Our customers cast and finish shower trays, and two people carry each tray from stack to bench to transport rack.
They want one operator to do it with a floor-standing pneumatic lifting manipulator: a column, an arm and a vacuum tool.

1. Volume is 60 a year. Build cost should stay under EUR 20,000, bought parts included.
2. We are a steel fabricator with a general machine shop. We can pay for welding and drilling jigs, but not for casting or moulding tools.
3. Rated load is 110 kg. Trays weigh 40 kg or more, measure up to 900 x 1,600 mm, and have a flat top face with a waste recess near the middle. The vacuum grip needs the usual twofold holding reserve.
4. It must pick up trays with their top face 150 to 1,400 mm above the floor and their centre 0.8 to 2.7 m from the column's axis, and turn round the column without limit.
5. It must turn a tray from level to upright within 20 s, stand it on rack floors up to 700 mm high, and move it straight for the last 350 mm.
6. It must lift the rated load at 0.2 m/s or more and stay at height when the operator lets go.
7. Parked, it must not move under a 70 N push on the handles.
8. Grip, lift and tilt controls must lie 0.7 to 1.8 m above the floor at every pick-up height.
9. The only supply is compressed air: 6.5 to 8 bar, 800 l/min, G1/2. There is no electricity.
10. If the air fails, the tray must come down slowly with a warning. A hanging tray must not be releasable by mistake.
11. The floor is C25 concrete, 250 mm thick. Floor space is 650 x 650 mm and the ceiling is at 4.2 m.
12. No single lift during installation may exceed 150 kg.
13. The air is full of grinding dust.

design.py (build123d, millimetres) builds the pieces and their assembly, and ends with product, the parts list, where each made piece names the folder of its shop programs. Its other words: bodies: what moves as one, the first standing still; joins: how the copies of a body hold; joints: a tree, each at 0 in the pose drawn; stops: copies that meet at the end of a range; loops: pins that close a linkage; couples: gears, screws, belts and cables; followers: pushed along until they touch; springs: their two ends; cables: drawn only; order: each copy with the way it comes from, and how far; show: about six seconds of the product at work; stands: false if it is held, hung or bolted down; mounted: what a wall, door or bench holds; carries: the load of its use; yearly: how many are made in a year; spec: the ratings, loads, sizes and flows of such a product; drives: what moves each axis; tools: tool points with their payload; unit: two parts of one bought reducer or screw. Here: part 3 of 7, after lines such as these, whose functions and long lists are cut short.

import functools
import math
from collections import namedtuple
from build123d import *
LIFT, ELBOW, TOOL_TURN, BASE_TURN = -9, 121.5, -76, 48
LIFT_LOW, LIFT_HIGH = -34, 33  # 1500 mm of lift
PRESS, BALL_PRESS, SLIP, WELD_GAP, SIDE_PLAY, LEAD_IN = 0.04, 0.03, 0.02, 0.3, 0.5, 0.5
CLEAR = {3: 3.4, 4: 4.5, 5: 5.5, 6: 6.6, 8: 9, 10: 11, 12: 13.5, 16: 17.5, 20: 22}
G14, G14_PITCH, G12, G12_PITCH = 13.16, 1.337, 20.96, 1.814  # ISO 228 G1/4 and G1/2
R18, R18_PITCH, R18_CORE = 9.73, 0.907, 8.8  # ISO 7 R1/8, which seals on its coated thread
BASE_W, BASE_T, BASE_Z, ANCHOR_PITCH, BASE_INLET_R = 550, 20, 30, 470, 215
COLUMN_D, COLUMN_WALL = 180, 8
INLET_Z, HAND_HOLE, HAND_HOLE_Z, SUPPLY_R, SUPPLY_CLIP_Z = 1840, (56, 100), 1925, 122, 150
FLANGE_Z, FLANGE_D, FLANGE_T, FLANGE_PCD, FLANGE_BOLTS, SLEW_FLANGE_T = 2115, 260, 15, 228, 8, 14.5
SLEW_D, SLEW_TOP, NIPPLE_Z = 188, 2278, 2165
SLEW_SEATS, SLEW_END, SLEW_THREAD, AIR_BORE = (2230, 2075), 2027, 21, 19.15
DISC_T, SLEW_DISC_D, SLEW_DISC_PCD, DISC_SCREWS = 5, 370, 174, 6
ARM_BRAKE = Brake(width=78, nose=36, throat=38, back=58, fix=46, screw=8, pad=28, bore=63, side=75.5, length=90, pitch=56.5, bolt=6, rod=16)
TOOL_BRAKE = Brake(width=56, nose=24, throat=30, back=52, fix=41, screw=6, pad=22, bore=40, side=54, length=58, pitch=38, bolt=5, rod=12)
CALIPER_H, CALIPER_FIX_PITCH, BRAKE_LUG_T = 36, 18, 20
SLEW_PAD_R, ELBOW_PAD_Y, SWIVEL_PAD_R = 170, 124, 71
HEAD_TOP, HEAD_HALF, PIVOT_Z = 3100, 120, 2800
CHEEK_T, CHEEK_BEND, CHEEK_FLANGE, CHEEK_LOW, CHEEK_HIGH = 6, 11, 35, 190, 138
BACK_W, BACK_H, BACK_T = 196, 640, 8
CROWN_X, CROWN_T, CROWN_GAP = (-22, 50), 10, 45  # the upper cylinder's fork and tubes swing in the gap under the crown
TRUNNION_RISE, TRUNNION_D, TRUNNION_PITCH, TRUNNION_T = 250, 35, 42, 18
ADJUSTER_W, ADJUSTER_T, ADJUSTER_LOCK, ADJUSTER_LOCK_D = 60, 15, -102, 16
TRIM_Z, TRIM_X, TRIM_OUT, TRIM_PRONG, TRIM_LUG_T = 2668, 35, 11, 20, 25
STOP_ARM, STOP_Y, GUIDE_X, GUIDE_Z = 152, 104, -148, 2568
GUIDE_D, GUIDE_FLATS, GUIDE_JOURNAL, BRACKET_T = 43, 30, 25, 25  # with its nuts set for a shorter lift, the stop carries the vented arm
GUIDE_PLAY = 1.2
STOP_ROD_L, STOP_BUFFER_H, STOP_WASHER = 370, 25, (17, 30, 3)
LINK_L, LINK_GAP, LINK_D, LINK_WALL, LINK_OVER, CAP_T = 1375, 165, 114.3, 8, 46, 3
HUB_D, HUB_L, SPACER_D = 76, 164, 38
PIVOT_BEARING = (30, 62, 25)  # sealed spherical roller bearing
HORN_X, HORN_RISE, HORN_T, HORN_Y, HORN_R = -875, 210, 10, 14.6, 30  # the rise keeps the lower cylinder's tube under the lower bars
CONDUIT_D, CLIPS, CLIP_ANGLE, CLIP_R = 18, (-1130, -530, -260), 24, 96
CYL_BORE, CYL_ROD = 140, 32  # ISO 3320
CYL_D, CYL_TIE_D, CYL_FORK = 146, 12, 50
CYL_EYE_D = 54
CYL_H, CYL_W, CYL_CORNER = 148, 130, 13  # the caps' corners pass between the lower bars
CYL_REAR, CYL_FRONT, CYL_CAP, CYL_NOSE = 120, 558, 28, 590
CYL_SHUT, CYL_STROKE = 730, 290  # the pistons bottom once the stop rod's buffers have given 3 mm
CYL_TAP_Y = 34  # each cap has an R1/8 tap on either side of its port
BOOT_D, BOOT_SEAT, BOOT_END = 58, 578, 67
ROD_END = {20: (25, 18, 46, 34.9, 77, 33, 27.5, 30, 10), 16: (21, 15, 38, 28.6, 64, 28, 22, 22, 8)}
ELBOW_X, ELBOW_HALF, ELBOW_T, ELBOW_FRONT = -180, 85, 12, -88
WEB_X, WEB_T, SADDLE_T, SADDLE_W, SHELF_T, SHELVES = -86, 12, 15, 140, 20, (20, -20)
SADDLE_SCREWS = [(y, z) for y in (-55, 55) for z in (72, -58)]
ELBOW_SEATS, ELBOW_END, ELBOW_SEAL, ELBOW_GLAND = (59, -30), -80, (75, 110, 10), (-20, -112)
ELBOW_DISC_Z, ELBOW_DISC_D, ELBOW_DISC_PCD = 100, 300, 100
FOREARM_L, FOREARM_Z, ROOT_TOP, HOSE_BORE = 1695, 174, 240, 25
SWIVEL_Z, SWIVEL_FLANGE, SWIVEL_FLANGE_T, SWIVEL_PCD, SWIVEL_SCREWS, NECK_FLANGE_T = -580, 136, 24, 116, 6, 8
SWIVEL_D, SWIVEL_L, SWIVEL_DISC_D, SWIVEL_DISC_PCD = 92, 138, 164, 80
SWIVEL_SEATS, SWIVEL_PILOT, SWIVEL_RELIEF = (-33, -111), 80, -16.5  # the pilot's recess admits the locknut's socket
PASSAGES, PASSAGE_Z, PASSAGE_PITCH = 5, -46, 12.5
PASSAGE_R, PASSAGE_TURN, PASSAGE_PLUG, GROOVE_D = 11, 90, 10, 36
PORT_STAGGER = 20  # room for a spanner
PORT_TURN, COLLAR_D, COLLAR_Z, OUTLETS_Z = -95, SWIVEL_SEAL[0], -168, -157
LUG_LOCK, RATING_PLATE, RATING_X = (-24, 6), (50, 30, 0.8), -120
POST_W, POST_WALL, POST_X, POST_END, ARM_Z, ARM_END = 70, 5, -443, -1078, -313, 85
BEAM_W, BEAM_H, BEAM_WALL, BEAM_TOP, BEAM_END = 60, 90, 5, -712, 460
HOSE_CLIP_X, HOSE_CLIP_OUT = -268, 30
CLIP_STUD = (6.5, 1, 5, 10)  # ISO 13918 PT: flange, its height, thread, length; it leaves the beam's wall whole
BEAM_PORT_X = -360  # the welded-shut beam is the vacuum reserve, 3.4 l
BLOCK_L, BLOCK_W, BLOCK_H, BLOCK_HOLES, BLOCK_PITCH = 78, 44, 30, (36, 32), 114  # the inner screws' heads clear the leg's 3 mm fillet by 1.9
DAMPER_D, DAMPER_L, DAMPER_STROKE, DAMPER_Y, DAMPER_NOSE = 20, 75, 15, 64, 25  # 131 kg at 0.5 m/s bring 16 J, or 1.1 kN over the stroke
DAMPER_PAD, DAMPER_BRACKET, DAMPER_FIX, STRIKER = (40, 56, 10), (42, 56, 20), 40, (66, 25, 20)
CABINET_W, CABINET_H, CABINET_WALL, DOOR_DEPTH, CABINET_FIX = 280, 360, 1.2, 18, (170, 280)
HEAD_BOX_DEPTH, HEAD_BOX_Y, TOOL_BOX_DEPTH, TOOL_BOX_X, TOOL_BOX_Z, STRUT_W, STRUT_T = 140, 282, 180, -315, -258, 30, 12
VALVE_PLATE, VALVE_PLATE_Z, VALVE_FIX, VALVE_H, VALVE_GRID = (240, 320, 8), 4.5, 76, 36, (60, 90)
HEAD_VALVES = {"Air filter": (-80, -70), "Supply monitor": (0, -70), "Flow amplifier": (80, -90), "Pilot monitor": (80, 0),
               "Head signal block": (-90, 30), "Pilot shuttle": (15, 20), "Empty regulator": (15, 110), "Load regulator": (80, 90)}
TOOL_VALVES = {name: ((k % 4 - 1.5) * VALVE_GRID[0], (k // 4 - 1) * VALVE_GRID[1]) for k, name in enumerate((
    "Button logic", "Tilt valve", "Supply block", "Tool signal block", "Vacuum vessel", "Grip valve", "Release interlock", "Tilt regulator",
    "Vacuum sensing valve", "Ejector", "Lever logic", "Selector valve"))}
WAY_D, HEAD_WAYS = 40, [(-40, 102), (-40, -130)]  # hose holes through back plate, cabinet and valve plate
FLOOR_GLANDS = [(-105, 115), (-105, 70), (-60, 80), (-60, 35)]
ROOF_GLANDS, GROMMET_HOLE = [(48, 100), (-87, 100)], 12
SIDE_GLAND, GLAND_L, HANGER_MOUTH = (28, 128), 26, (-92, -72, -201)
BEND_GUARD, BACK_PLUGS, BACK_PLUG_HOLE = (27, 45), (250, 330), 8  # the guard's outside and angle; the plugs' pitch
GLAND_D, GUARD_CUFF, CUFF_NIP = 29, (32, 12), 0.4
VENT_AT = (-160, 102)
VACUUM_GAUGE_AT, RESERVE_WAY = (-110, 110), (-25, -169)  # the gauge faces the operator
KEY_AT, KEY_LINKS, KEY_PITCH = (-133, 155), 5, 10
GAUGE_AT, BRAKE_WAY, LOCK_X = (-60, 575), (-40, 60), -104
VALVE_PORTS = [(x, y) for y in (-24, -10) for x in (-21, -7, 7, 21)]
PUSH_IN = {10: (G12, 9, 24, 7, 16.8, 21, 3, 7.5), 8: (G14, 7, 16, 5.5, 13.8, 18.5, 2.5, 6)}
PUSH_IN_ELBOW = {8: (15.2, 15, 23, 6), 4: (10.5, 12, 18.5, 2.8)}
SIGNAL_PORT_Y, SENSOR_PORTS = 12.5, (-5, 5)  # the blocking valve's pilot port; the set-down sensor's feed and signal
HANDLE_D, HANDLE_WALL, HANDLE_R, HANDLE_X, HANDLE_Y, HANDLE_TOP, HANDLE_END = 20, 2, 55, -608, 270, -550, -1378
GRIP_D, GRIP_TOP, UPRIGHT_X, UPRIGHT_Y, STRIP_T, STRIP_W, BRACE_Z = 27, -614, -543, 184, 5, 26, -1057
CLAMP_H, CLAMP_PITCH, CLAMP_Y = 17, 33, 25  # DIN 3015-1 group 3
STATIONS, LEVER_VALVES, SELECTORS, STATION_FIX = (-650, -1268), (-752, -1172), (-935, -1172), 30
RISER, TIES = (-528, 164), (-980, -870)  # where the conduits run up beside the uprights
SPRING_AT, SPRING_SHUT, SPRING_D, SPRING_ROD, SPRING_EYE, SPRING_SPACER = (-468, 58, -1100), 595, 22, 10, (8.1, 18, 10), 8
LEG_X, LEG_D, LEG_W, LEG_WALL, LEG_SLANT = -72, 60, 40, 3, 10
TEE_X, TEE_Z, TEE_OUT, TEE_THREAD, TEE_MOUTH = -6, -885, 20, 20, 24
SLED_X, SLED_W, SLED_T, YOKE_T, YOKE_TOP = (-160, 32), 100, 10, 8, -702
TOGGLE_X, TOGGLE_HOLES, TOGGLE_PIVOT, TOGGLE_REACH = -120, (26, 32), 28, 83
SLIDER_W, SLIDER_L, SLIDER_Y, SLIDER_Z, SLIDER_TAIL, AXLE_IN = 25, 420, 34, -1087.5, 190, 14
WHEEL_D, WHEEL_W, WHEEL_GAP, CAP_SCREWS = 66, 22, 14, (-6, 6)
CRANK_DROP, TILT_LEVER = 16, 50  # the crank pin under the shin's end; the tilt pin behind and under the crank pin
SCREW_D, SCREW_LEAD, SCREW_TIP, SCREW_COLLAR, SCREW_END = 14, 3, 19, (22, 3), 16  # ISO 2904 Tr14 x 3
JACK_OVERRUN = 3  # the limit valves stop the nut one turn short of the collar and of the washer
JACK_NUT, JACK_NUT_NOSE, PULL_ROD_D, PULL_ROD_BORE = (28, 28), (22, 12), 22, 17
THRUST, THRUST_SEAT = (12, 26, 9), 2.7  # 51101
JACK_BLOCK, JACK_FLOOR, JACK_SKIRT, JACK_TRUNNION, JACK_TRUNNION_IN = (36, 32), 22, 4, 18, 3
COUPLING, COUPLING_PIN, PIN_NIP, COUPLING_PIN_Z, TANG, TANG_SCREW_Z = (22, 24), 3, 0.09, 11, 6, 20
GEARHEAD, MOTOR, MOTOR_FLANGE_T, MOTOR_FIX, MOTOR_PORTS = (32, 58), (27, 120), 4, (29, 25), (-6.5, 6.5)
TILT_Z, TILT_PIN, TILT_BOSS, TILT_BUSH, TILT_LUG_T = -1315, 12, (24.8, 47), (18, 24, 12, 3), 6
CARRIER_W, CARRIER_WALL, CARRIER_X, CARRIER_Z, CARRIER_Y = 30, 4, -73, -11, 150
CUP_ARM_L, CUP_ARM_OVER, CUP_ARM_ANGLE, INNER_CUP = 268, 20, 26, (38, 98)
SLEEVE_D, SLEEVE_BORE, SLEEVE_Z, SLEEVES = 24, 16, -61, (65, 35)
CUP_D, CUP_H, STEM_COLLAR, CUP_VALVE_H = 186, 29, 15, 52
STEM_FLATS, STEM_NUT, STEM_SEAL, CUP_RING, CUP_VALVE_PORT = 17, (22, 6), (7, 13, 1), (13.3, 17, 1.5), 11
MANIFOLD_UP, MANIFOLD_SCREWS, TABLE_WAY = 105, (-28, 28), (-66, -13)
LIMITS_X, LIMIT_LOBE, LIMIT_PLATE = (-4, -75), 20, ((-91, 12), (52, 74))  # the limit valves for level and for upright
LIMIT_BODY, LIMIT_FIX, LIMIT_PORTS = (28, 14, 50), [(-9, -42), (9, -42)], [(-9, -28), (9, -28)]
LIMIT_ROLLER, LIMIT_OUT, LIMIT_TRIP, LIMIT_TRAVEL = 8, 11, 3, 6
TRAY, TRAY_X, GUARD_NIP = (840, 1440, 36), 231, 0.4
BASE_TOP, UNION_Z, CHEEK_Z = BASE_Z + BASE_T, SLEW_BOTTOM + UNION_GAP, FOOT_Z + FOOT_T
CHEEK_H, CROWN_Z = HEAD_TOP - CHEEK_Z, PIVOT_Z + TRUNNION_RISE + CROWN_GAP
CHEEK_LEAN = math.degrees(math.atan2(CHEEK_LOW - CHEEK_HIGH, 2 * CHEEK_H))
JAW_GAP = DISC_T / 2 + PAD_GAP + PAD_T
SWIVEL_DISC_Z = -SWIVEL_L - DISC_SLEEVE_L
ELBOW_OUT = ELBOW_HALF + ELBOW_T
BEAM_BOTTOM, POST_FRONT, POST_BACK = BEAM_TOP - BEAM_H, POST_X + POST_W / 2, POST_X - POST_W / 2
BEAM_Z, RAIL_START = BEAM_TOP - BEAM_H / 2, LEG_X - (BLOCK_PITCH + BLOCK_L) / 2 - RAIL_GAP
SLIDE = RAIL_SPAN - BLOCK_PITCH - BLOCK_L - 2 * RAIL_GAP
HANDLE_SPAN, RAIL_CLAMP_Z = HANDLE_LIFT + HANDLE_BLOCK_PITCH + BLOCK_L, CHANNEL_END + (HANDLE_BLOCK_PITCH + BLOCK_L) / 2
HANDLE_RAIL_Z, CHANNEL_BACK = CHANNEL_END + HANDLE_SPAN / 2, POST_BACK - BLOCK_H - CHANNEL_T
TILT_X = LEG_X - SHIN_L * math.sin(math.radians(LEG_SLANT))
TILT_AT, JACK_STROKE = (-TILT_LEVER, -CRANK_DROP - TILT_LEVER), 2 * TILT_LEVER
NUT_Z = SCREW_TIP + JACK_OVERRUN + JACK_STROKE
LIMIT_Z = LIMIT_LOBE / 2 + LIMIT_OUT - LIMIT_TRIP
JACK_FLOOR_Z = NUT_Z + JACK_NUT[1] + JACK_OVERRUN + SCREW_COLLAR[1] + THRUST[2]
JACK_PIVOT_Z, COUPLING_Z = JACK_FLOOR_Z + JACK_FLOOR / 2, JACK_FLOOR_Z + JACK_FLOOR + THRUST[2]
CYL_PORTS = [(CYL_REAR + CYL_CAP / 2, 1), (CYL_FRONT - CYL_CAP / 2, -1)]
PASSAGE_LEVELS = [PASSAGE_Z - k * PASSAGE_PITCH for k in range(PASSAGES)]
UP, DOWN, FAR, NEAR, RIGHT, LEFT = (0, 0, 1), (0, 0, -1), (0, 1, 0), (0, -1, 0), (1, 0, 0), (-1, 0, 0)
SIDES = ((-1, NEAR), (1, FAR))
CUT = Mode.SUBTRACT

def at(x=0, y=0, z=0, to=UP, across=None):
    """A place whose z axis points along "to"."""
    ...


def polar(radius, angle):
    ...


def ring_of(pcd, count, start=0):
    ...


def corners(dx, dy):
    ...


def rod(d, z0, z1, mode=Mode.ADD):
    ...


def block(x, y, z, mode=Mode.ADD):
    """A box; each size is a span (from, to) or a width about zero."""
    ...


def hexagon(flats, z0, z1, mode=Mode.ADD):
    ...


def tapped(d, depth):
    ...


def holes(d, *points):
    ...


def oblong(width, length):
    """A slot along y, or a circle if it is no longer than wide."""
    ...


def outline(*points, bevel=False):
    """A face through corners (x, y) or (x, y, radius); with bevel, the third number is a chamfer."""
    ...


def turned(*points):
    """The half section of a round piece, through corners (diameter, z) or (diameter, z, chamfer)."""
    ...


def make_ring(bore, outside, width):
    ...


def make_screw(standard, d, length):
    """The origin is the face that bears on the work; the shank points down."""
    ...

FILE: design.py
def make_stud_pad(d, height, thread, stud):
    """A round pad on a threaded stud."""
    with BuildPart() as pad:
        revolve(turned((0, -stud), (thread, -stud, LEAD_IN), (thread, 0), (d, 0), (d, height, LEAD_IN), (0, height)))
    return pad.part


def make_rating_plate():
    with BuildPart() as plate:
        with BuildSketch():
            RectangleRounded(*RATING_PLATE[:2], 2)
        extrude(amount=RATING_PLATE[2])
    return plate.part


def make_knob():
    with BuildPart() as knob:
        revolve(turned((0, -10), (6, -10, LEAD_IN), (6, 0), (12, 0), (12, 12), (25, 17), (25, 24, 2), (0, 24)))
        with PolarLocations(14, 6):
            rod(7, 12, 24, CUT)
    return knob.part


def make_lead_screw():
    collar, journal, top = NUT_Z + JACK_NUT[1] + JACK_OVERRUN, THRUST[0], COUPLING_Z + SCREW_END
    with BuildPart() as screw:
        revolve(turned((0, SCREW_TIP), (SCREW_D, SCREW_TIP, 1), (SCREW_D, collar), (SCREW_COLLAR[0], collar), (SCREW_COLLAR[0], collar + SCREW_COLLAR[1]),
                       (journal, collar + SCREW_COLLAR[1]), (journal, top, 1), (0, top)))
        with Locations(at(z=SCREW_TIP, to=DOWN)):
            tapped(6, 12)
        with Locations(at(z=COUPLING_Z + COUPLING_PIN_Z, to=RIGHT)):
            rod(COUPLING_PIN, -journal, journal, CUT)
    return screw.part


def make_lead_nut():
    (d, length), (nose, shoulder) = JACK_NUT, JACK_NUT_NOSE
    with BuildPart() as nut:
        revolve(turned((SCREW_D + 0.1, 0), (nose, 0, 1), (nose, shoulder), (d, shoulder), (d, length, 1), (SCREW_D + 0.1, length)))
        block(d, d - 4, (0, length), Mode.INTERSECT)
    return nut.part


def make_tilt_motor():
    with BuildPart() as motor:
        block(*JACK_BLOCK, (0, MOTOR_FLANGE_T))
        rod(16.1, 0, MOTOR_FLANGE_T, CUT)
        revolve(turned((16.1, -2), (THRUST[1], -2, LEAD_IN), (THRUST[1], 0), (GEARHEAD[0] - 0.2, 0), (GEARHEAD[0] - 0.2, GEARHEAD[1], 1), (MOTOR[0], GEARHEAD[1]),
                       (*MOTOR, 1), (0, MOTOR[1]), (0, 16.05), (22.1, 16.05), (22.1, 7.95), (16.1, 7.95)))
        with Locations(*corners(*MOTOR_FIX)):
            rod(CLEAR[3], 0, MOTOR_FLANGE_T, CUT)
        with Locations(*[(x, 0, MOTOR[1]) for x in MOTOR_PORTS]):
            rod(6.2, -12, 0, CUT)
    return motor.part


def make_tilt_motor_shaft():
    with BuildPart() as shaft:
        rod(16, -10.5, 0)
        block(TANG - 0.1, 20, 30, Mode.INTERSECT)
        rod(16, -2, 8)
        rod(22, 8, 16)
    return shaft.part


def spring_eye():
    bore, outside, width = SPRING_EYE
    with Locations(at(to=RIGHT)):
        rod(outside, -width / 2, width / 2)
        rod(bore, -width / 2, width / 2, CUT)


def make_gas_spring_tube():
    """It and its rod each have their origin in their eye."""
    end = 30 - SPRING_SHUT
    with BuildPart() as tube:
        revolve(turned((0, -6), (9, -6), (9, -20), (SPRING_D, -20, 2), (SPRING_D, end, 2), (SPRING_ROD + 0.1, end), (SPRING_ROD + 0.1, -25), (0, -25)))
        spring_eye()
    return tube.part


def make_gas_spring_rod():
    with BuildPart() as ram:
        revolve(turned((0, 6), (9, 6), (9, 20), (SPRING_ROD, 20), (SPRING_ROD, SPRING_SHUT - 30), (0, SPRING_SHUT - 30)))
        spring_eye()
    return ram.part


def make_damper():
    """The origin is its nose, which is the end stop; oil, orifices and return spring are left undrawn."""
    with BuildPart() as body:
        revolve(turned((0, -DAMPER_L), (DAMPER_D, -DAMPER_L, 1), (DAMPER_D, 0, 1), (8.1, 0), (8.1, -15), (12.1, -15), (12.1, -25 - DAMPER_STROKE),
                       (0, -25 - DAMPER_STROKE)))
        hexagon(6, -DAMPER_L, 5 - DAMPER_L, CUT)
    return body.part


def make_damper_plunger():
    with BuildPart() as plunger:
        revolve(turned((0, 0), (8, 0, LEAD_IN), (8, -15 - DAMPER_STROKE), (12, -15 - DAMPER_STROKE), (12, -25 - DAMPER_STROKE), (0, -25 - DAMPER_STROKE)))
    return plunger.part


def make_clamping_lever():
    with BuildPart() as lever:
        for x, z, w, h in ((0, 14, 8.6, 7), (14, 17, 7.6, 6), (29, 24, 9, 6), (45, 27, 9.5, 5.6)):
            with BuildSketch(Plane(at(x, 0, z, RIGHT))):
                Ellipse(w / 2, h / 2)
        loft()
        revolve(turned((0, -30), (6, -30, 0.6), (6, 0), (10, 0), (10, 4), (14, 4), (12.4, 20, 1), (0, 20)))
    return lever.part


def make_wheel():
    with BuildPart() as wheel:
        revolve(Plane.XZ * outline((13, 1), (18, 1), (19, 3), (24, 3), (25, 0), (WHEEL_D / 2, 0, 4), (WHEEL_D / 2, WHEEL_W, 4), (25, WHEEL_W),
                                   (24, WHEEL_W - 3),
                                   (19, WHEEL_W - 3), (18, WHEEL_W - 1), (13, WHEEL_W - 1)))
    return wheel.part


def make_wheel_hub():
    with BuildPart() as hub:
        revolve(turned((10.1, -WHEEL_GAP), (18, -WHEEL_GAP), (18, 1), (26, 1), (26, WHEEL_W - 1), (18, WHEEL_W - 1), (18, WHEEL_W), (10.1, WHEEL_W)))
    return hub.part

def make_pipe_clamp_half():
    with BuildPart() as half:
        block(CLAMP_PITCH + 17, 30, (0.2, CLAMP_H))
        with Locations(at(to=FAR)):
            rod(HANDLE_D, -20, 20, CUT)
        with Locations((-CLAMP_PITCH / 2, 0), (CLAMP_PITCH / 2, 0)):
            rod(CLEAR[6], 0, CLAMP_H, CUT)
    return half.part


def make_toggle_base():
    with BuildPart() as base:
        block(40, 44, (0, 3))
        extrude(Plane.XZ * outline((-18, 3), (18, 3), (8, TOGGLE_PIVOT + 8, 7), (-8, TOGGLE_PIVOT + 8, 7)), 8, both=True)
        block(40, 10.2, (3, 50), CUT)
        with Locations(at(z=TOGGLE_PIVOT, to=FAR)):
            rod(6, -9, 9)
        with Locations(*corners(*TOGGLE_HOLES)):
            rod(CLEAR[6], 0, 3, CUT)
    return base.part


def make_toggle_lever():
    """Handle, arm and spindle about the pivot; the toggle link is left undrawn."""
    tip = BEAM_TOP + 12 - (YOKE_TOP + YOKE_T + TOGGLE_PIVOT)
    with BuildPart() as lever:
        extrude(Plane.XZ * outline((-8, -8, 7), (TOGGLE_REACH + 14, -8, 4), (TOGGLE_REACH + 14, 8, 4), (14, 8, 6), (12, 150, 4), (2, 150, 4), (0, 24, 20),
                                   (-8, 8, 10)), 5, both=True)
        with Locations((TOGGLE_REACH, 0)):
            rod(8, tip, 24)
            hexagon(13, 8, 14)
            hexagon(13, -14, -8)
        with Locations(at(to=FAR)):
            rod(6.1, -6, 6, CUT)
    return lever.part


def make_toggle_pad():
    with BuildPart() as pad:  # drawn 0.3 into the beam that it presses on
        revolve(turned((0, -0.3), (22, -0.3, 1), (16, 12), (0, 12)))
    return pad.part


# ---------------------------------------------------------------- bought air parts

HEAD_GLANDS = [at(x, CABINET_H / 2, z, FAR) for x, z in ROOF_GLANDS]
GAUGE_WAY = at(GAUGE_AT[0], CABINET_H / 2, 36, FAR)
VENT_WAY, VACUUM_GAUGE_WAY = (at(-CABINET_W / 2, *spot, LEFT) for spot in (VENT_AT, VACUUM_GAUGE_AT))
TOOL_GLANDS = [at(x, -CABINET_H / 2, z, NEAR) for x, z in FLOOR_GLANDS] + [at(CABINET_W / 2, *SIDE_GLAND, RIGHT)]


def make_cylinder_barrel():
    """A tie-rod cylinder as ordered, with a long rear fork and an M20 x 1.5 rod thread; the origin is the rear pivot."""
    half, ties = CYL_H / 2, corners(CYL_H - 2 * CYL_CORNER, CYL_W - 2 * CYL_CORNER)
    with BuildPart() as barrel:
        with BuildSketch(Plane.XY.offset(CYL_REAR + CYL_CAP)):
            Circle(CYL_D / 2)
            with Locations(*ties):
                Circle(CYL_TIE_D / 2)
        extrude(amount=CYL_FRONT - CYL_REAR - 2 * CYL_CAP)
        for z in (CYL_REAR, CYL_FRONT - CYL_CAP):
            with BuildSketch(Plane.XY.offset(z)):
                RectangleRounded(CYL_H, CYL_W, CYL_CORNER)
                Circle(CYL_D / 2)
            extrude(amount=CYL_CAP)
        revolve(turned((0, CYL_FRONT), (84, CYL_FRONT), (BOOT_D + 2, BOOT_SEAT), (46, BOOT_SEAT), (46, CYL_NOSE), (0, CYL_NOSE)))
        for angle in (45, -45):
            extrude(Rot(0, 0, angle) * (Plane.XZ * outline((-64, CYL_FRONT), (64, CYL_FRONT), (28, BOOT_SEAT - 2), (-28, BOOT_SEAT - 2))), 4, both=True)
        with Locations(*ties):
            rod(18, CYL_REAR - 5, CYL_FRONT + 5)
            hexagon(10, CYL_FRONT - 2, CYL_FRONT + 5, CUT)
        for y in (-CYL_FORK, CYL_FORK):
            with BuildSketch(Plane.XZ.offset(y)):
                add(outline((-22, 0), (22, 0), (22, 80), (40, CYL_REAR), (-40, CYL_REAR), (-22, 80)))
                Circle(CYL_EYE_D / 2)
            extrude(amount=15, both=True)
        with Locations(*[at(0, y, 0, DOWN) for y in (-CYL_FORK, CYL_FORK)]):
            rod(8, 0, 30, CUT)
        with Locations(at(to=FAR)):
            rod(TRUNNION_D, -half, half, CUT)
        rod(CYL_BORE, CYL_REAR + CYL_CAP, CYL_FRONT - CYL_CAP, CUT)
        rod(CYL_ROD + 0.1, CYL_FRONT - CYL_CAP, CYL_NOSE, CUT)
        for z, inward in CYL_PORTS:
            with Locations(at(half, 0, z, RIGHT)):
                rod(G12, -14, 0, CUT)
                rod(12, -30, 0, CUT)
            with Locations((half - 23, 0, z)):
                rod(10, 0, inward * CYL_CAP, CUT)
            for y in (-CYL_TAP_Y, CYL_TAP_Y):
                with Locations(at(half, y, z, RIGHT)):
                    rod(R18, -8, 0, CUT)
                    rod(5, -30, 0, CUT)
                with Locations((half - 23, y, z)):
                    rod(4, 0, inward * CYL_CAP, CUT)
    return barrel.part


def make_cylinder_rod():
    """Piston and rod; the origin is the middle of the rod eye."""
    piston, shoulder = CYL_REAR + CYL_CAP - CYL_SHUT, -ROD_END[20][4] - 10
    crown = CYL_FRONT - CYL_CAP - CYL_STROKE - CYL_SHUT
    with BuildPart() as ram:
        revolve(turned((0, piston), (CYL_BORE - 0.1, piston, 1), (CYL_BORE - 0.1, crown, 1), (CYL_ROD, crown), (CYL_ROD, shoulder, 1), (20, shoulder),
                       (20, shoulder + 40, 1), (0, shoulder + 40)))
    return ram.part


def make_bellows(span):
    length = span - BOOT_END - BOOT_SEAT
    folds = 24
    crests = [(BOOT_D - 5 * (k % 2), 13 + (length - 26) * k / (2 * folds)) for k in range(2 * folds + 1)]
    with BuildPart() as bellows:
        revolve(turned((46, 0), (54, 0), (54, 12), *crests, (42, length - 9), (42, length), (35, length), (35, length - 11),
                       *[(d - 4, z) for d, z in crests[-2::-1]], (46, 12)))
    return bellows.part


def make_blocking_valve():
    with BuildPart() as valve:
        rod(G12, -10, 0)
        rod(27, 0, 21)
        hexagon(22, 21, 25)
        with Locations(at(z=12, to=RIGHT)):
            rod(17, 0, 34)
            rod(10.2, 0, 34, CUT)
        with Locations(at(0, SIGNAL_PORT_Y, 12, RIGHT)):
            rod(9, 0, 22)
            rod(4.2, 2, 22, CUT)
        rod(12, -10, 17, CUT)
    return valve.part


def tap_valve(*sockets):
    """The stud, body and 4 mm sockets of a small valve that screws straight into a cylinder's cap."""
    rod(R18, -5, 2)
    hexagon(14, 2, 6)
    rod(18, 6, 22)
    with Locations(*[at(0, y, 12, RIGHT) for y in sockets]):
        rod(9, 0, 20)
        rod(4.2, 2, 20, CUT)
    rod(4, -5, 8, CUT)


def make_sink_valve():
    with BuildPart() as valve:
        tap_valve(0)
        with Locations(at(z=15, to=LEFT)):
            rod(10, 0, 20)  # the whistle
            rod(6, 10, 20, CUT)
    return valve.part


def make_set_down_sensor():
    with BuildPart() as sensor:
        tap_valve(*SENSOR_PORTS)
    return sensor.part


def make_tap_plug():
    with BuildPart() as plug:
        rod(R18, -6, 2)
        hexagon(5, -2, 2, CUT)
    return plug.part


def make_limit_valve():
    """Its plunger comes out along z; its ports and screw heads face along y."""
    width, thickness, length = LIMIT_BODY
    with BuildPart() as valve:
        block(width, thickness, (-length, 0))
        rod(8.1, -8, 0, CUT)
        rod(10.1, -12 - LIMIT_TRAVEL, -8, CUT)
        with Locations(*[at(x, thickness / 2, z, FAR) for x, z in LIMIT_FIX]):
            rod(CLEAR[4], -thickness, 0, CUT)
        with Locations(*[at(x, thickness / 2, z, FAR) for x, z in LIMIT_PORTS]):
            rod(6.2, -11, 0, CUT)
    return valve.part


def make_limit_plunger():
    axle = LIMIT_OUT - LIMIT_ROLLER / 2
    with BuildPart() as plunger:  # plunger and roller as one piece
        revolve(turned((0, -12), (10, -12), (10, -8), (8, -8), (8, axle - 1, 1), (0, axle - 1)))
        with Locations(at(z=axle, to=FAR)):
            rod(LIMIT_ROLLER, -2, 2)
    return plunger.part


def make_silencer():
    with BuildPart() as silencer:
        rod(G12, -9, 0)
        hexagon(24, 0, 6)
        rod(15, -9, 4, CUT)
    return silencer.part


def make_straight_fitting(tube):
    thread, length, flats, hex_h, body, height, collar, bore = PUSH_IN[tube]
    with BuildPart() as fitting:  # body and release collar as one piece
        rod(thread, -length, 0)
        hexagon(flats, 0, hex_h)
        rod(body, 0, height)
        rod(tube + 4, 0, height + collar)
        rod(bore, -length, height, CUT)
        rod(tube + 0.2, collar, height + collar, CUT)
    return fitting.part


def make_elbow_fitting(tube):
    body, axis, reach, bore = PUSH_IN_ELBOW[tube]
    with BuildPart() as fitting:  # stud, swivelling body and release collar as one piece
        rod(R18, -5, 2)
        hexagon(11, 2, 6)
        rod(9.6, 2, axis)
        with Locations(at(z=axis, to=RIGHT)):
            rod(body, -body / 2, reach)
            rod(tube + 0.2, -2, reach, CUT)
        rod(bore, -5, axis, CUT)
    return fitting.part


def make_union_rotor():
    with BuildPart() as rotor:
        revolve(turned((10, 12), (G12, 12, 1), (G12, -8), (18, -8), (18, -18), (26, -18), (26, -26), (18, -26), (18, -34), (10, -34)))
        hexagon(27, -8, 0)
        rod(10, -8, 0, CUT)
    return rotor.part


def make_union_body():
    face = UNION_Z - SLEW_END
    with BuildPart() as body:
        revolve(turned((18.1, -9), (42, -9, 1), (42, face, 1), (20, face), (20, face - 18, 1), (10.2, face - 18), (10.2, -34.1), (18.1, -34.1), (18.1, -26.05),
                       (26.1, -26.05),
                       (26.1, -17.95), (18.1, -17.95)))
    return body.part


def make_air_inlet():
    with BuildPart() as inlet:
        revolve(turned((0, -9), (G12, -9), (G12, 10), (38, 10, 2), (38, 62, 3), (18, 62), (18, 88), (24, 88, 1), (24, 108, 2), (12, 108), (12, 125, 1),
                       (0, 125)))
        hexagon(30, 0, 10)
        hexagon(24, 66, 76)
        with Locations(at(z=30, to=RIGHT)):
            rod(17, 0, 36)
            rod(10.2, 0, 36, CUT)
    return inlet.part


def make_gauge():
    with BuildPart() as gauge:
        rod(G14, -6, 0)
        hexagon(22, 0, 12)
        rod(18, 0, 55)
        with Locations(at(z=72, to=LEFT)):
            rod(66, -14, 16)
            rod(58, 14, 16, CUT)
        with Locations(at(z=36, to=NEAR)):
            rod(11, 0, 22)
            rod(4.2, 0, 22, CUT)
    return gauge.part


def make_vacuum_gauge():
    with BuildPart() as gauge:
        revolve(turned((4.2, -14), (G14, -14, 1), (G14, 0), (63, 0, 2), (63, 26, 1), (57, 26), (57, 24), (0, 24), (0, -2), (4.2, -2)))
    return gauge.part


def brake_port(brake, across=None):
    return at(brake.side / 2, 0, 7 - brake.length, RIGHT, across)


def make_brake_cylinder(brake):
    """Air over the piston holds the brake off; the spring and the further pistons are left undrawn."""
    half = brake.side / 2
    with BuildPart() as body:
        with BuildSketch():
            RectangleRounded(brake.side, brake.side, 8)
        extrude(amount=-brake.length)
        with Locations(*corners(brake.pitch, brake.pitch)):
            rod(CLEAR[brake.bolt], -brake.length, 0, CUT)
        rod(brake.bore, -34, -15, CUT)
        rod(brake.rod + 0.1, -15, 0, CUT)
        with Locations(brake_port(brake)):
            rod(R18, -8, 0, CUT)
        with Locations((half - 6.5, 0)):
            rod(2.5, 7 - brake.length, -38, CUT)
        for x, z in ((half - 7, (-40, -38)), (half - 4, (-40, -15)), (brake.bore / 2 - 1, (-17, -15))):
            block((x, half - 2), 3, z, CUT)
    return body.part


def make_brake_piston(brake):
    d, top = brake.bore - 0.1, CALIPER_H / 2 - JAW_GAP
    with BuildPart() as piston:
        revolve(turned((0, -34), (d, -34), (d, -20), (brake.rod, -20), (brake.rod, top), (6, top), (6, top - 10), (0, top - 10)))
    return piston.part


def make_gland(grip):
    with BuildPart() as gland:
        revolve(turned((0, -9), (25, -9), (25, 0), (GLAND_D, 0), (GLAND_D, GLAND_L, 2), (0, GLAND_L)))
        hexagon(30, 0, 6)
        Hole(grip / 2 + 0.2)
    return gland.part


def make_bend_guard(radius):
    """A rubber boot on the conduit, which bends from z towards x; its cuff is stretched over the gland's cap."""
    cuff, length = GUARD_CUFF
    with BuildPart() as guard:
        revolve(turned((CONDUIT_D + 2, 0), (CONDUIT_D + 2, 2), (cuff, 2, 1.5), (cuff, -length), (GLAND_D - CUFF_NIP, -length), (GLAND_D - CUFF_NIP, 0)))
        with BuildSketch():
            Circle(BEND_GUARD[0] / 2)
            holes(CONDUIT_D + 0.4, (0, 0))
        revolve(axis=Axis((radius, 0, 0), FAR), revolution_arc=BEND_GUARD[1])
    return guard.part


def make_edge_bush(hole, length):
    """Lines a hole that tubes pass through."""
    with BuildPart() as bush:
        revolve(turned((hole - 3, 1.5, 0.8), (hole + 6, 1.5), (hole + 6, 0), (hole, 0), (hole, -length, LEAD_IN), (hole - 3, -length)))
    return bush.part


def make_plug(hole, length, head, height):
    with BuildPart() as plug:
        revolve(turned((0, height), (head, height, height / 2), (head, 0), (hole, 0), (hole, -length, LEAD_IN), (hole - 4, -length), (hole - 4, 0), (0, 0)))
    return plug.part


def make_cabinet_plug():
    """Its barb snaps in behind the cabinet's wall."""
    hole, wall = BACK_PLUG_HOLE, CABINET_WALL
    with BuildPart() as plug:
        revolve(turned((0, 8), (16, 8, 4), (16, 0), (hole, 0), (hole, -wall), (hole + 2, -wall), (hole - 1, -wall - 2), (0, -wall - 2)))
    return plug.part


def make_curved_grommet(tube, wall, width, length, bore=0):
    """Rubber, bent to a hole in the side of a round tube; the origin is on the tube's axis, which is y."""
    with BuildPart() as grommet:
        with BuildSketch():
            oblong(width + 8, length + 8)
        extrude(amount=tube)
        with Locations(at(y=-length, to=FAR)):
            add(make_ring(tube - 2 * wall, tube, 2 * length), mode=CUT)
        with BuildSketch():
            oblong(width, length)
        extrude(amount=tube)
        with Locations(at(y=-length, to=FAR)):
            add(make_ring(tube - 2 * wall - 3, tube + 4, 2 * length), mode=Mode.INTERSECT)
        if bore:
            rod(bore, 0, tube, CUT)
    return grommet.part


def make_grommet(bore, wall):
    rim = GROMMET_HOLE + 4
    with BuildPart() as grommet:
        revolve(turned((bore, 2), (rim, 2, 0.8), (rim, 0), (GROMMET_HOLE, 0), (GROMMET_HOLE, -wall), (rim - 2, -wall), (GROMMET_HOLE - 1, -wall - 2),
                       (bore, -wall - 2)))
    return grommet.part


def make_clip(d, middle, thread, socket=0):
    with BuildPart() as clip:
        hexagon(10, 0, middle - d / 2 - 2)
        if socket:
            rod(thread, 0, socket, CUT)
        else:
            rod(thread, -thread - 1, 0)
        with Locations(at(z=middle, to=RIGHT)):
            rod(d + 9, -9, 9)
            rod(d + 0.4, -9, 9, CUT)
    return clip.part


def make_conduit_tie():
    """Round an upright, and round the conduit beside it."""
    reach = math.dist(RISER, (UPRIGHT_X, UPRIGHT_Y))
    with BuildPart() as tie:
        block((0, reach), 1.5, 8)
        for x, d in ((0, HANDLE_D), (reach, 14.4)):
            with Locations((x, 0)):
                rod(d + 3, -4, 4)
                rod(d, -4, 4, CUT)
    return tie.part


def make_conduit_tee(rear_wall=0):
    """With a rear wall it is an elbow."""
    with BuildPart() as tee:
        rod(TEE_THREAD, -6, TEE_OUT)
        hexagon(24, 0, 6)
        with Locations(at(z=TEE_OUT, to=RIGHT)):
            rod(CONDUIT_D + 7, -16, TEE_MOUTH)
            rod(CONDUIT_D + 0.4, rear_wall - 16, TEE_MOUTH, CUT)
        rod(16, -6, TEE_OUT, CUT)
    return tee.part


def cabinet(depth, *openings):
    """A sheet steel wall box, its back on z = 0, with four bosses for its plate and a collar for its door."""
    rim, wall = depth - DOOR_DEPTH - 2, CABINET_WALL
    with BuildPart() as box:
        with BuildSketch():
            RectangleRounded(CABINET_W, CABINET_H, 3)
        extrude(amount=rim)
        block(CABINET_W - 20, CABINET_H - 20, (rim, depth - wall))
        block(CABINET_W - 2 * wall, CABINET_H - 2 * wall, (wall, rim - wall), CUT)
        block(CABINET_W - 20 - 2 * wall, CABINET_H - 20 - 2 * wall, (wall, depth), CUT)
        with Locations(*corners(*CABINET_FIX)):
            rod(16, 0, VALVE_PLATE_Z)
            rod(CLEAR[6], 0, VALVE_PLATE_Z, CUT)
        for d, places in openings:
            with Locations(*places):
                rod(d, -5, 5, CUT)
    return box.part


def make_head_cabinet():
    return cabinet(HEAD_BOX_DEPTH, (25.4, HEAD_GLANDS), (WAY_D, HEAD_WAYS), (GROMMET_HOLE, [GAUGE_WAY, VENT_WAY]))


def make_tool_cabinet():
    return cabinet(TOOL_BOX_DEPTH, (25.4, TOOL_GLANDS), (13.5, [VACUUM_GAUGE_WAY]), (GROMMET_HOLE, [RESERVE_WAY]), (BACK_PLUG_HOLE, corners(*BACK_PLUGS)))


def make_cabinet_door():
    with BuildPart() as door:
        with BuildSketch():
            RectangleRounded(CABINET_W, CABINET_H, 3)
        extrude(amount=-DOOR_DEPTH)
        fillet(door.edges().group_by(Axis.Z)[-1], 2)
        block(CABINET_W - 3, CABINET_H - 3, (-DOOR_DEPTH, -CABINET_WALL), CUT)
        with Locations((LOCK_X, 0)):
            block(20, 20, 10, CUT)
    return door.part


def make_cabinet_lock():
    with BuildPart() as lock:
        with BuildSketch():
            RectangleRounded(30, 36, 4)
        extrude(amount=7)
        block(20, 20, (-24, 0))
        block((-24, 10), 18, (-27, -24))
        rod(15, 2, 7, CUT)
        block(3, 11, (2, 7))
    return lock.part


def make_cabinet_key():
    with BuildPart() as key:
        rod(8, -3, 0)
        for k in range(KEY_LINKS):  # the chain is drawn as one piece
            with BuildSketch(Plane(at(z=-8 - k * KEY_PITCH, to=(RIGHT, FAR)[k % 2], across=UP))):
                SlotOverall(KEY_PITCH + 2.6, 7)
                SlotOverall(KEY_PITCH - 0.4, 4, mode=CUT)
            extrude(amount=0.7, both=True)
        with Locations((0, 0, -KEY_LINKS * KEY_PITCH)):
            with Locations(at(z=-12, to=FAR)):
                add(Pos(0, 0, -1.2) * make_ring(19, 26, 2.4))
            rod(5, -44, -23)
            rod(9, -64, -44)
            rod(5, -64, -52, CUT)
    return key.part


def valve_block(ports):
    """The foot, body and push-in ports of an air unit on a valve plate."""
    block(26, VALVE_FIX + 12, (0, 3))
    block(58, 64, (0, VALVE_H - 4))
    with Locations((0, -VALVE_FIX / 2), (0, VALVE_FIX / 2)):
        rod(CLEAR[5], 0, 3, CUT)
    with Locations(*VALVE_PORTS[:ports]):
        rod(13, 3, VALVE_H)
        rod(10.2, VALVE_H - 14, VALVE_H, CUT)


def make_port_block(ports):
    with BuildPart() as body:
        valve_block(ports)
    return body.part


def make_logic_valve(ports):
    with BuildPart() as valve:
        valve_block(ports)
        block(30, (0, 28), (3, VALVE_H + 6))
    return valve.part


@functools.cache
def make_regulator(ports):
    with BuildPart() as regulator:
        valve_block(ports)
        with Locations((0, 9)):
            rod(42, 3, VALVE_H + 8)
            rod(20, 3, VALVE_H + 24)
            rod(30, VALVE_H + 24, VALVE_H + 40)
    return regulator.part


def make_canister(ports, height):
    with BuildPart() as unit:
        valve_block(ports)
        with Locations((0, 9)):
            rod(44, 3, height)
        fillet(unit.edges().group_by(Axis.Z)[-1], 8)
    return unit.part


def make_station_base(length):
    with BuildPart() as base:
        with BuildSketch():
            RectangleRounded(length, 72, 8)
        extrude(amount=42)
        with Locations(*[at(length / 2 - 20, s * 36, 22, to) for s, to in SIDES]):
            rod(14.4, -10, 0, CUT)
        with Locations(at(-length / 2, 0, 22, LEFT), at(length / 2, 0, 22, RIGHT)):
            rod(8.2, -10, 0, CUT)
        with Locations((-STATION_FIX / 2, 0), (STATION_FIX / 2, 0)):
            rod(5, 0, 12, CUT)
    return base.part


def make_station_lid(length, buttons):
    with BuildPart() as lid:
        with BuildSketch(Plane.XY.offset(42)):
            RectangleRounded(length, 72, 8)
        extrude(amount=26)
        fillet(lid.edges().group_by(Axis.Z)[-1], 3)
        with Locations(*corners(length - 16, 56)):
            rod(7, 62, 68, CUT)
        with Locations(*[(x, 0) for x in buttons]):
            rod(30, 68, 76)
            rod(23, 70, 76, CUT)
    return lid.part


def make_button():
    with BuildPart() as button:
        rod(23, 70, 79)
        fillet(button.edges().group_by(Axis.Z)[-1], 2)
    return button.part


def make_lever_valve():
    with BuildPart() as valve:
        block(64, 30, (0, 44))
        rod(20, 44, 58)
        rod(6, 58, 125)
        with Locations(at(-32, 0, 26, LEFT)):
            rod(24, 0, 36)
        with Locations(at(32, 0, 22, RIGHT)):
            rod(8.2, -10, 0, CUT)
        with Locations((-STATION_FIX / 2, 0), (STATION_FIX / 2, 0)):
            rod(5, 0, 12, CUT)
    return valve.part


def make_manifold():
    """Lies along x; one inlet at its upper end and two outlets on each side."""
    with BuildPart() as manifold:
        block(70, 28, (0, 6))
        block(44, 28, (0, 36))
        with Locations(*[at(x, s * 14, 24, to) for x in (-11, 11) for s, to in SIDES]):
            rod(14, 0, 14)
            rod(8.2, -14, 14, CUT)
        with Locations(at(22, 0, 24, RIGHT)):
            rod(16.2, -40, 0, CUT)
        with Locations(*[(x, 0) for x in MANIFOLD_SCREWS]):
            rod(CLEAR[4], 0, 6, CUT)
    return manifold.part


def make_cup_valve():
    with BuildPart() as valve:
        hexagon(20, 0, CUP_VALVE_H)
        with Locations(at(z=CUP_VALVE_H / 2, to=LEFT)):
            rod(13, 0, 17)
            block(7, (-20, 8), (17, 23))
        rod(8, 0, CUP_VALVE_H, CUT)
        rod(G14, 0, CUP_VALVE_PORT, CUT)
        rod(G14, CUP_VALVE_H - CUP_VALVE_PORT, CUP_VALVE_H, CUT)
    return valve.part


def make_cup_plate():
    with BuildPart() as plate:
        revolve(turned((7, 9), (102, 9), (102, 15), (96, 17), (G14, 19), (G14, CUP_H + 8, 0.8), (7, CUP_H + 8)))
        hexagon(19, 17, CUP_H - CUP_RING[2])
        rod(7, 0, CUP_H, CUT)
    return plate.part


def make_cup_lip():
    with BuildPart() as lip:
        revolve(Plane.XZ * outline((8, 9), (51, 9), (51, 15), (70, 13, 30), (CUP_D / 2, 3, 2), (CUP_D / 2, 0), (CUP_D / 2 - 12, 0), (60, 5), (8, 5)))
    return lip.part


# ---------------------------------------------------------------- the load

def make_tray():
    with BuildPart() as tray:
        block(TRAY[0], TRAY[1], (-TRAY[2], 0))
        fillet(tray.edges().group_by(Axis.Z)[-1], 3)
        with Locations((50, -36)):
            block(150, 150, (-4, 0), CUT)
            rod(84, -TRAY[2], 0, CUT)
    return tray.part


def make_corner_guard():
    leg, lip, wall = 85, 34, 8
    with BuildPart() as guard:
        extrude(Pos(0, 0, -TRAY[2] - wall) * outline((wall, wall, 8), (-leg, wall), (-leg, -lip), (-lip, -lip, 4), (-lip, -leg), (wall, -leg)),
                TRAY[2] + 2 * wall, UP)
        fillet(guard.edges().group_by(Axis.Z)[-1], 3)
        block((-leg, 0), (-leg, 0), (GUARD_NIP - TRAY[2], -GUARD_NIP), CUT)
    return guard.part


def make_edge_guard():
    lip, wall, top, low = 44, 13, -GUARD_NIP, GUARD_NIP - TRAY[2]
    with BuildPart() as guard:
        extrude(Plane.XZ * outline((0, top), (-lip, top), (-lip, wall, 6), (wall, wall, 14), (wall, -TRAY[2] - wall, 14), (-lip, -TRAY[2] - wall, 6),
                                   (-lip, low), (0, low)), 240, both=True)
    return guard.part


# ---------------------------------------------------------------- where everything stands

def aimed(start, end, across):
    """A place at start whose z axis points at end and whose y axis is across; and the distance."""
    run = Vector(end) - Vector(start)
    return Plane(start, Vector(across).cross(run), run).location, run.length


WORLD = Location()
BASE = Rot(0, 0, BASE_TURN)
BACK = Pos(CHEEK_LOW / 2, 0, CHEEK_Z) * Rot(0, -CHEEK_LEAN, 0) * at(x=0.01, to=RIGHT)
HEAD_BOX = BACK * Pos(0, HEAD_BOX_Y, BACK_T)
LINK = Pos(0, 0, PIVOT_Z) * Rot(0, LIFT, 0)
BARS = Pos(0, 0, -LINK_GAP) * LINK
KNEE = Pos((LINK * Pos(-LINK_L, 0)).position)
FOREARM = KNEE * Pos(ELBOW_X, 0) * Rot(0, 0, 180 + ELBOW)
SWIVEL = FOREARM * Pos(FOREARM_L, 0, SWIVEL_Z)
TOOL = Pos(SWIVEL.position) * Rot(0, 0, TOOL_TURN)
TOOL_BOX = TOOL * at(TOOL_BOX_X, -POST_W / 2 - STRUT_W, TOOL_BOX_Z, NEAR)
TOGGLE = TOOL * Pos(TOGGLE_X, 0, YOKE_TOP + YOKE_T)
CARRIER = TOOL * Pos(TILT_X, 0, TILT_Z)
SHIN = CARRIER * Rot(0, LEG_SLANT, 0)
MANIFOLD = SHIN * at(-LEG_D / 2, 0, MANIFOLD_UP, LEFT, UP)
TEE = TOOL * at(LEG_X + TEE_X, -LEG_W / 2, TEE_Z, NEAR)
LEG_ELBOW = TOOL * at(LEG_X + TEE_X, LEG_W / 2, TEE_Z, FAR, DOWN)
LIMITS = [SHIN * at(x, LEG_W / 2 + TILT_LUG_T + LIMIT_BODY[1] / 2, LIMIT_Z, DOWN, LEFT) for x in LIMITS_X]
DAMPERS = [TOOL * at(x, DAMPER_Y, BEAM_Z, to) for x, to in ((SLED_X[0], RIGHT), (SLED_X[0] + STRIKER[0] + SLIDE, LEFT))]
DAMPER_SEATS = [damper * at(BEAM_W / 2 - DAMPER_Y, 0, -DAMPER_NOSE - DAMPER_BRACKET[2] / 2, RIGHT, UP) for damper in DAMPERS]
JACK = SHIN * Pos(0, 0, -CRANK_DROP)
TILT_PINS = [SHIN * Pos(TILT_AT[0], 0, TILT_AT[1]), JACK]
THRUSTS = [JACK * at(z=JACK_FLOOR_Z, to=DOWN), JACK * at(z=JACK_FLOOR_Z + JACK_FLOOR)]
LOAD = CARRIER * Pos(TRAY_X, 0, SLEEVE_Z - STEM_COLLAR - CUP_H)

SUPPLY_CLIP = BASE * Rot(0, 0, -45) * at(COLUMN_D / 2, 0, SUPPLY_CLIP_Z, RIGHT, UP)
GAUGE = BACK * Pos(*GAUGE_AT, BACK_T)
AIR_INLETS = [BASE * Rot(0, 0, 135) * Pos(-BASE_INLET_R, 0, BASE_TOP), Pos(0, 0, CROWN_Z + CROWN_T)]
HUBS = [frame * at(x=x, to=FAR) for frame in (LINK, BARS) for x in (0, -LINK_L)]
HUB_ENDS = [frame * at(x, s * (HUB_L / 2 - PIVOT_BEARING[2]), 0, to) for frame in (LINK, BARS) for x in (0, -LINK_L) for s, to in SIDES]
ROD_PINS = [LINK * Pos(HORN_X, 0, k * HORN_RISE) for k in (1, -1)]
BARRELS, SPANS = zip(*[aimed((0, 0, PIVOT_Z + k * TRUNNION_RISE), pin.position, (0, k, 0)) for k, pin in zip((1, -1), ROD_PINS)])
RAMS = [barrel * Pos(0, 0, span) for barrel, span in zip(BARRELS, SPANS)]
LIVE_PORTS = [barrel * at(CYL_H / 2, 0, z, RIGHT, DOWN) for barrel, (z, _) in zip(BARRELS, CYL_PORTS[::-1])]  # the upper one pulls, the lower pushes
IDLE_PORTS = [barrel * at(CYL_H / 2, 0, z, RIGHT, DOWN) for barrel, (z, _) in zip(BARRELS, CYL_PORTS)]
SINK_TAPS, SENSOR_TAP = [live * Pos(0, -CYL_TAP_Y) for live in LIVE_PORTS], LIVE_PORTS[1] * Pos(0, CYL_TAP_Y)
SPARE_TAPS = [idle * Pos(0, s * CYL_TAP_Y) for idle in IDLE_PORTS for s in (-1, 1)] + [LIVE_PORTS[0] * Pos(0, CYL_TAP_Y)]
TRUNNIONS = [at(0, s * HEAD_HALF, PIVOT_Z + k * TRUNNION_RISE, to) for k in (1, -1) for s, to in SIDES]
GUIDE, STOP_SPAN = aimed((GUIDE_X, -STOP_Y, GUIDE_Z), (LINK * Pos(-STOP_ARM, -STOP_Y)).position, FAR)
STOP_EYE = GUIDE * Pos(0, 0, STOP_SPAN)
STOP_SHORT, STOP_LONG = (math.dist(polar(STOP_ARM, angle), (-GUIDE_X, GUIDE_Z - PIVOT_Z)) for angle in (LIFT_LOW, LIFT_HIGH))
BUFFERS = [STOP_EYE * at(z=GUIDE_FLATS / 2 - STOP_SHORT), STOP_EYE * at(z=-GUIDE_FLATS / 2 - STOP_LONG, to=DOWN)]
CALIPERS = [Pos(SLEW_PAD_R, 0, SLEW_TOP + DISC_T / 2),
            KNEE * Pos(ELBOW_FRONT - ARM_BRAKE.width / 2, ELBOW_PAD_Y, ELBOW_DISC_Z + DISC_T / 2) * Rot(0, 0, 90),
            TOOL * Pos(0, -SWIVEL_PAD_R, SWIVEL_DISC_Z + DISC_T / 2) * Rot(0, 0, -90)]
BRAKES = [caliper * Pos(0, 0, -CALIPER_H / 2) for caliper in CALIPERS]
BRAKE_SIZES = (ARM_BRAKE, ARM_BRAKE, TOOL_BRAKE)
BRAKE_PORTS = [place * brake_port(brake, way) for place, brake, way in zip(BRAKES, BRAKE_SIZES, (NEAR, DOWN, NEAR))]
SLEW_RACES = [at(z=SLEW_SEATS[0]), at(z=SLEW_SEATS[1], to=DOWN)]
ELBOW_RACES = [KNEE * at(ELBOW_X, 0, ELBOW_SEATS[0]), KNEE * at(ELBOW_X, 0, ELBOW_SEATS[1], DOWN)]

SWIVEL_RACES = [SWIVEL * at(z=SWIVEL_SEATS[0]), SWIVEL * at(z=SWIVEL_SEATS[1], to=DOWN)]
INLETS = [SWIVEL * Rot(0, 0, PORT_TURN + k % 2 * PORT_STAGGER) * at(SWIVEL_D / 2, 0, z, RIGHT) for k, z in enumerate(PASSAGE_LEVELS)]
OUTLETS = [TOOL * Rot(0, 0, PASSAGE_TURN + 360 * k / PASSAGES) * at(COLLAR_D / 2, 0, OUTLETS_Z, RIGHT, DOWN) for k in range(PASSAGES)]
GLANDS = [HEAD_BOX * place for place in HEAD_GLANDS] + [TOOL_BOX * place for place in TOOL_GLANDS]
SIDE_RUN = (GLANDS[-1].inverse() * TOOL * Pos(HANGER_MOUTH)).position  # from the tool cabinet's side gland to the open end of its conduit
SIDE_BEND, SIDE_BEND_R = GLANDS[-1] * at(z=GLAND_L, across=(SIDE_RUN.X, SIDE_RUN.Y, 0)), SIDE_RUN.Z - GLAND_L
VALVES = {name: box * Pos(x, y, VALVE_PLATE_Z + VALVE_PLATE[2]) for box, valves in ((HEAD_BOX, HEAD_VALVES), (TOOL_BOX, TOOL_VALVES))
          for name, (x, y) in valves.items()}
CONTROLS = [TOOL * at(UPRIGHT_X - HANDLE_D / 2, s * UPRIGHT_Y, z, LEFT, way)
            for s, levels in ((-1, STATIONS), (1, STATIONS), (-1, LEVER_VALVES), (1, SELECTORS)) for z, way in zip(levels, (UP, DOWN))]
BLOCKS = [TOOL * at(LEG_X + k * BLOCK_PITCH / 2, 0, BEAM_BOTTOM, DOWN) for k in (-1, 1)]
HANDLE_RAIL, RAIL_CLAMP = (TOOL * at(POST_BACK, 0, z, LEFT, UP) for z in (HANDLE_RAIL_Z, RAIL_CLAMP_Z))
HOSE_CLIP = TOOL * at(HOSE_CLIP_X, -BEAM_W / 2 - CLIP_STUD[1], BEAM_Z, NEAR)
BEAM_PORT = TOOL * at(BEAM_PORT_X, BEAM_W / 2, BEAM_Z, FAR, LEFT)
GAS_SPRING = TOOL * Pos(SPRING_AT)
SPRING_EYES = [GAS_SPRING * at(to=RIGHT), GAS_SPRING * at(z=SPRING_SHUT, to=LEFT)]
KEY_EYE = TOOL_BOX * at(KEY_AT[0], -CABINET_H / 2, KEY_AT[1], FAR)
ENDS = [TOOL * Pos(LEG_X, 0) * Rot(0, 0, turn) for turn in (0, 180)]  # the crossbar is the same fore and aft
SLIDERS = [end * Pos(-SLIDER_TAIL, SLIDER_Y, SLIDER_Z) for end in ENDS]
WHEELS = [slider * at(SLIDER_L - AXLE_IN, s * (SLIDER_W / 2 + WHEEL_GAP), 0, to) for slider in SLIDERS for s, to in SIDES]
MITRES = [CARRIER * Pos(CARRIER_X, s * CARRIER_Y, CARRIER_Z) * Rot(flip, 0, 0) for s, flip in ((-1, 180), (1, 0))]
OUTER_CUP = Vector(CARRIER_X, CARRIER_Y) + polar(CUP_ARM_L, CUP_ARM_ANGLE)
STEMS = [CARRIER * Pos(x, s * y, SLEEVE_Z) for x, y in ((OUTER_CUP.X, OUTER_CUP.Y), INNER_CUP) for s in (-1, 1)]
STEM_TOPS = [stem * Pos(0, 0, SLEEVES[k // 2]) for k, stem in enumerate(STEMS)]
CUP_VALVES = [top * Pos(0, 0, STEM_NUT[1] + STEM_SEAL[2]) for top in STEM_TOPS]

# Socket screws are class 10.9. Screws in tapped holes go in with medium threadlocker, as do the lead screw's nut, the union's nut and the stem nuts;
# pipe threads, the passage plugs and all screws in the beam go in with thread sealant.
SCREWS = {
    "Flange bolt": ("ISO4017", 12, 45), "Spindle screw": ("ISO4762", 12, 40), "Slew disc screw": ("ISO7380", 6, 16),
    "Lid screw": ("ISO4762", 5, 12), "Brake screw": ("ISO4762", 6, 100), "Caliper screw": ("ISO4762", 8, 35), "Short caliper screw": ("ISO4762", 6, 16),
    "Trunnion screw": ("ISO4762", 6, 25), "Swivel brake screw": ("ISO4762", 5, 65), "Adjuster screw": ("ISO7380", 8, 25),
    "Fork set screw": ("ISO4026", 8, 10), "Pin screw": ("ISO10642", 8, 20), "Trim screw": ("ISO4026", 12, 40), "Stop rod": ("ROD", 16, STOP_ROD_L),
    "Keeper screw": ("ISO7380", 6, 8), "Saddle screw": ("ISO4762", 12, 30), "Plumb screw": ("ISO4026", 12, 40), "Stop screw": ("ISO4017", 8, 16),
    "Cover screw": ("ISO7380", 5, 16), "Elbow disc screw": ("ISO7380", 6, 16), "Swivel screw": ("ISO4762", 8, 45), "Swivel disc screw": ("ISO7380", 5, 12),
    "Passage plug": ("ISO4026", PASSAGE_PLUG, 12), "Cross bolt": ("ISO4762", 10, 65), "Hanger bolt": ("ISO4762", 12, 110), "Level screw": ("ISO4017", 10, 55),
    "Stand screw": ("ISO7380", 6, 16), "Fender screw": ("ISO7380", 5, 16), "Cabinet screw": ("ISO4762", 6, 20), "Valve screw": ("ISO4762", 5, 10),
    "Clamp screw": ("ISO4762", 6, 40), "Brace screw": ("ISO4762", 6, 12), "Control screw": ("ISO7380", 5, 30), "Rail screw": ("ISO4762", 5, 16),
    "Block screw": ("ISO4762", 5, 16), "Toggle screw": ("ISO4762", 6, 10), "Cap screw": ("ISO7380", 5, 12), "Axle bolt": ("ISO4762", 10, 110),
    "Manifold screw": ("ISO4762", 4, 10), "Handle rail screw": ("ISO4762", 5, 16), "Channel screw": ("ISO4762", 5, 10), "Slider stop screw": ("ISO4762", 5, 6),
    "Lug screw": ("ISO4762", 8, 10), "Spring screw": ("ISO4762", 8, 25), "Motor screw": ("ISO4762", 3, 10), "Jack screw": ("ISO10642", 5, 12),
    "Jack stop screw": ("ISO7380", 6, 12), "Tang screw": ("ISO4026", 4, 8), "Damper screw": ("ISO4762", 6, 50), "Limit screw": ("ISO4762", 4, 20),
}


def screws(name, places):
    return [place * make_screw(*SCREWS[name]) for place in places]


def copies(shape, places):
    return [place * shape for place in places]


if __name__ == "__main__":
    door, lock, button = make_cabinet_door(), make_cabinet_lock(), make_button()
    anchors, flange_holes = corners(ANCHOR_PITCH, ANCHOR_PITCH), ring_of(FLANGE_PCD, FLANGE_BOLTS)
    pin_ends = [frame * at(0, s * half, z, to) for frame, half in ((Pos(0, 0, PIVOT_Z), HEAD_HALF + ADJUSTER_T), (KNEE, ELBOW_OUT)) for z in (0, -LINK_GAP)
                for s, to in SIDES]
    rod_pin_ends = [pin * at(y=s * (HORN_Y + HORN_T), to=to) for pin in ROD_PINS for s, to in SIDES]
    trims = [at(0, s * (HEAD_HALF + TRIM_OUT), TRIM_Z, way, out) for s, out in SIDES for way in (LEFT, RIGHT)]
    keeper = at(GUIDE_X, -HEAD_HALF - BRACKET_T - GUIDE_PLAY, GUIDE_Z, NEAR)
    stop_nuts = [buffer * Pos(0, 0, STOP_BUFFER_H + STOP_WASHER[2]) for buffer in BUFFERS]
    saddle_holes = [KNEE * at(WEB_X + WEB_T, y, z, RIGHT) for y, z in SADDLE_SCREWS]
